**Vacuum suction cup for press sheet feeders**

**Who needs it and why**
- Printers replace worn cups on sheet-fed presses. The cup picks the top sheet off an uneven pile and lets it go when the vacuum line is vented.
- Sold as spares in packs of three: 50,000 packs, or 150,000 cups, a year.

**What one cup must do**
- Carry 0.2 kg on airtight stock at 0.6 bar of vacuum, and let go only above three times that weight.
- Lift the sheet off the pile by shortening: at least 3.5 mm with a light sheet, 2.5 mm with 0.2 kg.
- Seal on a pile that slopes up to 8° in any direction.
- Survive 0.9 bar of vacuum without the feeder's stud touching the sheet.

**What it fits**
- Lip diameter 17 mm, the size the feeders are set for.
- Hollow stud on the feeder: shoulder up to 8 mm across; neck 5.3 mm across and 2 mm long; then a conical head 2 mm long, 6.3 mm at its square back and 4 mm at the tip; bore 3 mm.
- Fitted by hand with at most 40 N, without tools or glue. It must stay on under three times the payload.

**Limits**
- Free height at most 12.5 mm.
- Mass at most 1 g per cup, because the feeder arm moves fast.
- General moulded tolerances to ISO 3302-1 class M3.

**Environment**
- Paper dust and constant rubbing on paper. It must leave nothing on the sheet that spoils ink or varnish, and dust must not lodge in the air path.

**Cost**
- Works cost at most €0.15 per cup, with tooling spread over two years.

**Maker**
- A rubber and plastics moulder with compression and injection presses, extrusion, a toolroom, and outside suppliers of turned, stamped and cast parts and springs.

The designer's answer:

## What the sheet asks of a 17 mm lip

The payload is 0.2 × 9.81 = 1.96 N, so the cup must not let go below about 6 N. At 0.6 bar (0.06 N/mm²), 6 N needs 100 mm² of sealed area, a circle 11.3 mm across. The full 17 mm lip gives 227 mm² × 0.06 = 13.6 N in theory. There is room to lose some of the lip as it peels, provided the seal sits near the rim.

The harder demands are movement and height. The cup must shorten by 3.5 mm, tilt by 8° and still be no taller than 12.5 mm. The stud reaches 4 mm into it from the top, so the closed cup must be longer than that.

## Getting the lift inside 12.5 mm

| Layout | Result |
|---|---|
| Plain conical cup | Lowest and simplest, but only the lip can flatten. With a lip sloped at about 42° I expect 2 mm from that, short of 3.5 mm. |
| Plain cup on a sprung plunger | Enough travel, but a steel tube 6.3 mm across with a 3 mm bore, 10 mm long, weighs 24 mm² × 10 mm × 0.00785 g/mm³ = 1.9 g. It also adds parts and assembly. |
| **Lip with one fold** | 11 mm high, with about 4 mm of stroke in the fold. Chosen. |
| Lip with two folds | More travel, but a second fold of the same size adds about 4.7 mm, for 15.7 mm. Too tall. |

One fold makes the wall its own hinge, return spring and end stop. There is no drive, cable or separate seal. Vacuum comes through the stud.

## A fold that closes over the stud

The fold is 14.8 mm across outside. Its flanks are 0.8 mm thick and slope at 30° below the crest and 40° above it. At 7.4 mm diameter, their inner faces stand (13.2 − 7.4)/2 × (tan 30° + tan 40°) = 4.1 mm apart. That opening is what the stroke uses up. I expect 4 mm with a light sheet and 3.2 to 3.7 mm with the payload, both to be tested.

As the fold closes, the throat rises around the stud's head. The throat is 7 mm across and the head 6.3 mm, which leaves 0.35 mm a side at the head's widest point. The throat wall is 1.35 mm thick against 0.8 mm in the flanks, so the flanks bend first and the passage stays open. The throat also supports a sheet that is drawn inward.

At high vacuum the lip flattens by about 2 mm more. The cup is then 11 − 6 = 5 mm long, and the stud's tip is 1 mm from the sheet. At 0.9 bar I expect about 0.7 mm, to be tested. Only the lip's stiffness keeps that gap: pressed wholly flat, it would let the throat's foot down by 3.2 mm and leave 11 − 4.1 − 3.2 = 3.7 mm, less than the stud's 4 mm. The lip's give must be worked out before release, and the throat's foot brought lower if the stud can touch.

For an 8° slope, the opposite sides of the 9.7 mm lower waist move by 9.7/2 × sin 8° = 0.7 mm up and down. The fold should be able to stretch by about 1 mm and close by 4 mm, so both sides can follow.

## Keeping the seal at the rim

The lip is a cone at roughly 42°, about 0.9 mm thick at its root and 0.8 mm near its foot. It ends in a brim 0.3 mm high that stands out 0.4 mm. This thin edge settles on the sheet first.

Inside the rim, a flatter land at 18° runs in to 14.6 mm diameter. Even if the seal retreats to the land's inner edge, the ideal force is 167 mm² × 0.06 = 10 N. Allowing for peeling, I expect 7 to 9 N.

## Gripping a stud we cannot change

The hole is 5 mm across on a 5.3 mm neck, so it stretches and seals. General class M3 tolerance is ±0.25 mm here, which could use up nearly all of the 0.3 mm of grip. The hole is therefore held to ±0.1 mm, which leaves at least 0.2 mm.

The hole is 1.5 mm long on a 2 mm neck. The spare 0.5 mm gives the flange room to spring in behind the head. Under the hole, the cavity opens to 7.4 mm, clear of the 6.3 mm head. The ledge bears on the head's square back over π/4 × (6.3² − 5.3²) = 9.1 mm², so the payload presses with 0.22 MPa.

The flange is 13 mm across and 1.4 mm thick. Its flat top stops against the stud's shoulder as the cup is pushed on.

Going over the head stretches the hole by 6.3/5 − 1 = 26%. Wetted with soapy water, the cup should go on with 10 to 30 N and pull off at about 10 N.

## An elastomer that rubs on paper but leaves nothing

| Material | For | Against |
|---|---|---|
| Silicone | Soft, springs back well | Traces on the sheet can spoil ink and varnish |
| Nitrile rubber | Good spring-back | Cures in the mould, so each shot holds the press longer |
| **TPU, 60 Shore A** | Resists abrasion by paper; sets by cooling | More permanent set than a cured rubber |

At 150,000 cups a year and €0.15 each, press time matters, and that decides for TPU over nitrile. The cup is translucent red-orange.

| Piece | Per pack | Material | Process |
|---|---|---|---|
| Suction cup | 3 | TPU | Injection moulding, one shot, no insert |

## Getting a 12 mm core out of a 7 mm throat

Two grooves run round the outside, one on each side of the fold. The outer mould therefore parts in a plane through the axis. Each half is divided again at the fold's crest, so that the flange can stay held while the rest opens. The plane through the axis leaves two seams 0.2 mm wide and at most 0.1 mm high, which stop on the back of the brim. A single round core forms the land, cone, throat and chamber, so no seam crosses the sealing face.

That core is trapped behind the throat. A collapsing core would put joint lines across the sealing land and add cost to the tool. I strip the cup off a solid core instead. The chamber's outer corner is rounded at 0.8 mm, which brings it down from 13.2 to 12 mm across. The throat still has to stretch by 12/7 − 1 = 71%.

Keeping to a cautious 50% would mean a 10.5 mm chamber. With the same rounding and slopes, the opening between the flanks falls to (11.7 − 7.4)/2 × 1.416 = 3.0 mm, below the 3.5 mm target. So I accept the larger stretch. Compressed air at about 3 bar lifts the wall off the core while the mould holds the flange, which overhangs the upper waist by 1.9 mm.

The gate is at the edge of the flange, on the parting plane. The melt runs from there through the fold to the thin rim, which fills last. The snipped stub is 2 mm long and ends 6.5 + 2 = 8.5 mm from the axis, level with the lip's edge, so it does not widen the cup.

## From press to pile

1. Dry and colour the pellets, then inject and cool.
2. Open the mould round the lip and the lower flank, turn on the air, strip the cup by its flange, then release the flange.
3. Snip the gate and rest the cups for a day. Check the throat and hole, and leak-test samples.
4. Bag three loosely, so that the lips stay round.
5. At the press, pull off the old cup, wet the stud and push on the new one.

The stud fills the cup's 5 mm hole, so air passes the 7 mm throat and then enters the stud's 3 mm bore. The fold is a pocket beside that path, where some dust may settle.

## Against the brief

| Target | Verdict |
|---|---|
| Lip 17 mm | Met: 17 mm |
| Free height ≤ 12.5 mm | Met: 11 mm |
| Mass ≤ 1 g | Met by estimate: 0.6 cm³ × 1.15 g/cm³ = 0.7 g |
| Carry 0.2 kg, let go above three times that | To be tested: 7 to 9 N expected against 6 N |
| Shorten 3.5 mm light, 2.5 mm loaded | To be tested: 4 mm and 3.2 mm expected |
| Slope of 8° | To be tested: 10° expected |
| Stud clear of sheet at 0.9 bar | To be tested: 0.7 mm expected, but none if the lip goes wholly flat |
| Fit with ≤ 40 N, stay on at 6 N | To be tested: 10 to 30 N on, 10 N off, wetted |
| Abrasion, no traces on the sheet | To be tested on printed stock; TPU is chosen for both, but must be a grade without plasticiser, which could mark the sheet |
| Dust cannot lodge | To be tested; the throat is wider than the stud's bore, but the fold is a pocket. If dust builds up there, it must be made shallower and the lift checked again |
| ISO 3302-1 class M3 | To be tested on first mouldings; hole held closer |
| 150,000 cups a year | Suited to injection moulding; output to be tested once cavities and cycle time are set |
| Cost ≤ €0.15 | Not costed. One piece, no insert, a material that sets by cooling and a solid core serve it. Material, press time, packing and the tool, spread over 300,000 cups, are still to be priced |

Trade-offs I accept:
- The 71% stretch may leave a permanent set. The throat must be gauged a day after moulding. If it stays too wide, the chamber must be made narrower, so that the throat stretches less, and the lift checked again.
- The rounded chamber makes the crest 1.4 mm thick, so it may sink slightly. It is not a sealing face.
- A dry stud will not take the cup under a straight push; it has to be wetted. The buyer has yet to be asked whether that suits the printers.
- The cup pulls off only slightly above the force at which the sheet lets go.
- Porous paper leaks, so it holds less than airtight stock.

design.py (build123d, millimetres) builds the pieces and their assembly, and ends with product, the parts list, where each made piece names the folder of its shop programs. Its other words: bodies: what moves as one, the first standing still; joints: a tree, each at 0 in the pose drawn; holds_by: the pair that keeps a setting, or hand, or load; loose: taken away before the rest moves; order: each copy with the way it comes from, and how far; show: about six seconds of the product at work; flexes: a piece that bends as the hinge; part_of: the larger machine; yearly: how many are made in a year; spec: the ratings, loads, sizes and flows of such a product; turn: leaves its place by turning; tools: tool points with their payload.

FILE: design.py
"""One-piece bellows suction cup for the sheet feeder of a press: 17 mm lip, 1.5 convolutions.

The cup is built about its own axis, with the sealing rim on z = 0 and the gate toward -x.
"""

from math import cos, radians, sin, sqrt, tan

from build123d import *


MATERIAL = "TPU"  # translucent, 60 Shore A
HEIGHT = 11

# Lip: a cone that thins toward its foot and steps out to a narrow brim, with a flatter sealing land inside the rim
LIP_D = 17
RIM_H = 0.3
RIM_W = 0.3
BRIM_W = 0.4
FOOT_H = 0.7
FOOT_R = 0.5
LAND_D = 14.6
LAND_H = 0.3
CONE_END_D = 8
CONE_END_Z = 3.2

# Throat: the ring that keeps the passage open and supports a sheet that is drawn in
THROAT_D = 7
THROAT_Z = 4

# Fold; the flanks' angles are measured from the plane of the rim
FOLD_D = 14.8
FOLD_Z = 6.4
LOWER_FLANK = 30
UPPER_FLANK = 40
WALL = 0.8  # the fold's wall
INNER_R = 0.3  # the radii in the passage
CHAMBER_D = FOLD_D - 2 * WALL  # to the sharp corner
CHAMBER_R = 0.8  # rounds the chamber down to 12 across, so that the throat slips over the mould's core

# Waists: a short straight band in each
LOWER_WAIST_D = 9.7
LOWER_WAIST_H = 0.8
UPPER_WAIST_D = 9.2
WAIST_R = 0.25

# Flange: it snaps onto the feeder's stud, wetted with soapy water. It goes on with 10 to 30 N, and pulls off at 10 N.
# The stud's neck is 5.3 across and 2 long: it stretches the hole to seal, and leaves the flange room to spring in behind the head.
# Its head is a cone 2 long, from 4 at the tip to 6.3 at its square back; its shoulder is 8 across at most, clear of the rolling flange.
# At full vacuum the head clears the throat by 0.3 and the sheet by 0.7. The stud belongs to the press
FLANGE_D = 13
FLANGE_T = 1.4
FLANGE_R = 0.2
HOLE_D = 5  # +-0.1, so that it always grips the neck
HOLE_L = 1.5
LEDGE_D = 7.4
STUD_BORE = 3

# What the mould leaves: the stub of the gate, and a fine seam down each side. The joint round the crest leaves only a hairline
GATE_D = 0.9
GATE_L = 2
GATE_ROOT_D = 1.2
GATE_ROOT_L = 0.6
GATE_Z = HEIGHT - FLANGE_T / 2
SEAM_W = 0.2  # the seam's section
SEAM_H = 0.1

# In use: 0.4 bar of vacuum draws the cup through its stroke; more lays the two flanks on each other and the lip flat, which stops it.
# The wall then stretches by about a third, and springs back when the line is vented.
STROKE = 4  # 3.2 to 3.7 with the payload on
LIP_GIVE = 2  # further, at full vacuum with a light sheet
STRETCH = 1  # the other way, under a pull of 7 to 8 N
TILT = 10  # each way
PIVOT_Z = (CONE_END_Z + THROAT_Z) / 2  # the root of the lip, at the lower waist
VACUUM = 0.6  # bar; it holds 7 to 9 N on an airtight sheet
PAYLOAD = 0.2  # kg

STANDING_AT = (-17.7, -8.4)
STANDING_TURN = 10
LEAN = 45
LEAN_BEARING = 12
LEAN_TURN = -70
LEAN_CONTACT_D = 16


def on_flank(d, angle, out=0):
    """The point (r, z) at diameter d on a flank of the fold, out from its inner face. The lower flank's angle is negative."""
    slope = radians(abs(angle))
    rise = (CHAMBER_D - d) / 2 * tan(slope) + out / cos(slope)
    return d / 2, FOLD_Z + (rise if angle > 0 else -rise)


LOWER_WAIST = on_flank(LOWER_WAIST_D, -LOWER_FLANK, WALL)
UPPER_WAIST = on_flank(UPPER_WAIST_D, UPPER_FLANK, WALL)


def outer_profile():
    """Half the cup's outline, from the axis out: brim, lip, waist, fold, waist and flange."""
    foot = (LIP_D / 2 - BRIM_W, FOOT_H)
    lip_root = (LOWER_WAIST_D / 2, LOWER_WAIST[1] - LOWER_WAIST_H)
    under_flange = (UPPER_WAIST_D / 2, HEIGHT - FLANGE_T)
    flange_edge = (FLANGE_D / 2, HEIGHT - FLANGE_T)
    with BuildSketch() as profile:
        with BuildLine():
            crest = CenterArc((CHAMBER_D / 2, FOLD_Z), WALL, LOWER_FLANK - 90, 180 - LOWER_FLANK - UPPER_FLANK)
            Polyline((0, 0), (LIP_D / 2, 0), (LIP_D / 2, RIM_H), (LIP_D / 2 - BRIM_W, RIM_H), foot, lip_root, LOWER_WAIST, crest @ 0)
            Polyline(crest @ 1, UPPER_WAIST, under_flange, flange_edge, (FLANGE_D / 2, HEIGHT), (0, HEIGHT), (0, 0))
        make_face()
        for corner in (lip_root, LOWER_WAIST, UPPER_WAIST, under_flange):
            fillet(profile.vertices().sort_by_distance(corner)[0], WAIST_R)
        fillet(profile.vertices().sort_by_distance(foot)[0], FOOT_R)
        fillet(profile.vertices().sort_by_distance(flange_edge)[0], FLANGE_R)
    return profile.sketch


def passage_profile():
    """Half the air passage, from the axis out: land, cone, throat, chamber, ledge and mounting hole."""
    mouth = [(0, 0), (LIP_D / 2 - RIM_W, 0), (LAND_D / 2, LAND_H)]
    throat = [(CONE_END_D / 2, CONE_END_Z), (THROAT_D / 2, THROAT_Z), on_flank(THROAT_D, -LOWER_FLANK)]
    chamber = (CHAMBER_D / 2, FOLD_Z)
    ledge = [on_flank(LEDGE_D, UPPER_FLANK), (LEDGE_D / 2, HEIGHT - HOLE_L)]
    hole = [(HOLE_D / 2, HEIGHT - HOLE_L), (HOLE_D / 2, HEIGHT), (0, HEIGHT)]
    with BuildSketch() as profile:
        with BuildLine():
            Polyline(*mouth, *throat, chamber, *ledge, *hole, close=True)
        make_face()
        for corner in throat + ledge:
            fillet(profile.vertices().sort_by_distance(corner)[0], INNER_R)
        fillet(profile.vertices().sort_by_distance(chamber)[0], CHAMBER_R)
    return profile.sketch


def make_suction_cup():
    outside, passage = outer_profile(), passage_profile()
    with BuildPart() as cup:
        # Body
        with BuildSketch(Plane.XZ):
            add(outside)
        revolve(axis=Axis.Z)
        # Seams: outside only, and they end on the brim, clear of the sealing face
        with BuildSketch(Plane.XZ):
            with Locations((SEAM_H, 0)):
                add(outside)
            mirror(about=Plane.YZ)
            Rectangle(LIP_D - BRIM_W, 2 * HEIGHT, mode=Mode.INTERSECT)
        extrude(amount=SEAM_W / 2, both=True)
        # Gate stub, which flares into the flange
        with BuildSketch(Plane.XY.offset(GATE_Z)):
            edge = -FLANGE_D / 2
            Polygon((0, 0), (0, GATE_ROOT_D / 2), (edge, GATE_ROOT_D / 2), (edge - GATE_ROOT_L, GATE_D / 2),
                    (edge - GATE_L, GATE_D / 2), (edge - GATE_L, 0), align=None)
        revolve(axis=Axis((0, 0, GATE_Z), (1, 0, 0)))
        # Air passage
        with BuildSketch(Plane.XZ):
            add(passage)
        revolve(axis=Axis.Z, mode=Mode.SUBTRACT)
    return cup.part


def leaning_place():
    lean, lip_r = radians(LEAN), LIP_D / 2
    up_rim = HEIGHT / sin(lean) - lip_r
    half_chord = sqrt((LEAN_CONTACT_D / 2) ** 2 - up_rim**2)
    out = sqrt(lip_r**2 - half_chord**2) + up_rim * cos(lean)
    return Rot(Z=LEAN_BEARING) * Location((out, 0, lip_r * sin(lean)), (0, LEAN, LEAN_TURN))


if __name__ == "__main__":
    cup = make_suction_cup()
    assembly = Compound(children=[
        Location((*STANDING_AT, 0), (0, 0, STANDING_TURN)) * cup,  # Suction cup-1
        Location((0, 0, HEIGHT), (180, 0, 0)) * cup,  # Suction cup-2
        leaning_place() * cup,  # Suction cup-3
    ])

# The cup has no drives, cables or boards: the feeder's stud holds the flange and brings the vacuum.
product = {
    "name": "Bellows suction cup, 17 mm",
    "yearly": 50000,  # counted in threes; each cup is a spare of its own, 150,000 a year
    "part_of": "sheet feeder of a printing press",
    "pieces": {"Suction cup": {"folder": "suction_cup", "material": MATERIAL, "finish": "#f8380f plastic"}},
    "bodies": {"ground": ["Suction cup-2"], "working cup": ["Suction cup-1"], "leaning cup": ["Suction cup-3"]},
    "joints": [
        # The lip stays sealed on the sheet while the bellows shortens and tilts; in the press the flange stays and the lip rises.
        # The whole wall bends, tilts every way and shifts under 1 sideways
        {"name": "bellows", "type": "turn-slide", "on": "ground", "moves": "working cup", "flexes": "Suction cup-1",
         "at": [*STANDING_AT, PIVOT_Z], "axis": [0, 0, -1], "about": [0, 1, 0],
         "range": {"slide": [-STRETCH, STROKE + LIP_GIVE], "turn": [-TILT, TILT]},
         "holds_by": "load"},  # vacuum moves it; the wall is its own return spring and end stop
        {"name": "take away", "type": "slide", "on": "ground", "moves": "leaning cup", "loose": True,
         "at": list(leaning_place().position), "axis": [0, 0, 1], "range": [0, HEIGHT]},
    ],
    "tools": [{"on": "Suction cup-1", "at": [*STANDING_AT, 0], "payload_kg": PAYLOAD}],
    "order": [
        {"put": ["Suction cup-2"]},
        {"put": ["Suction cup-1"], "from": [0, 0, 1], "travel": HEIGHT},
        {"put": ["Suction cup-3"], "from": [0, 0, 1], "travel": HEIGHT},
    ],
    # It follows a sloping sheet each way; then vacuum draws it together and holds, until the line is vented
    "show": [
        {"move": {"bellows.turn": TILT}, "seconds": 1.2},
        {"move": {"bellows.turn": -TILT}, "seconds": 1.2},
        {"move": {"bellows.turn": 0}, "seconds": 0.6},
        {"move": {"bellows.slide": STROKE}, "seconds": 1.2},
        {"move": {"bellows.slide": STROKE}, "seconds": 0.8},
        {"move": {"bellows.slide": 0}, "seconds": 1},
    ],
    "spec": {
        "grams": 2.1,
        # The payload hangs on the lip, and the feeder's stud, which is left out, holds the flange
        "loads": [{"on": "Suction cup-1", "newtons": PAYLOAD * 9.81, "way": [0, 0, -1], "at": [*STANDING_AT, 0]}],
        "flows": [{"of": "air", "bar": -VACUUM, "in": [*STANDING_AT, LAND_H], "out": [*STANDING_AT, HEIGHT - HOLE_L / 2], "bore": STUD_BORE}],
    },
}
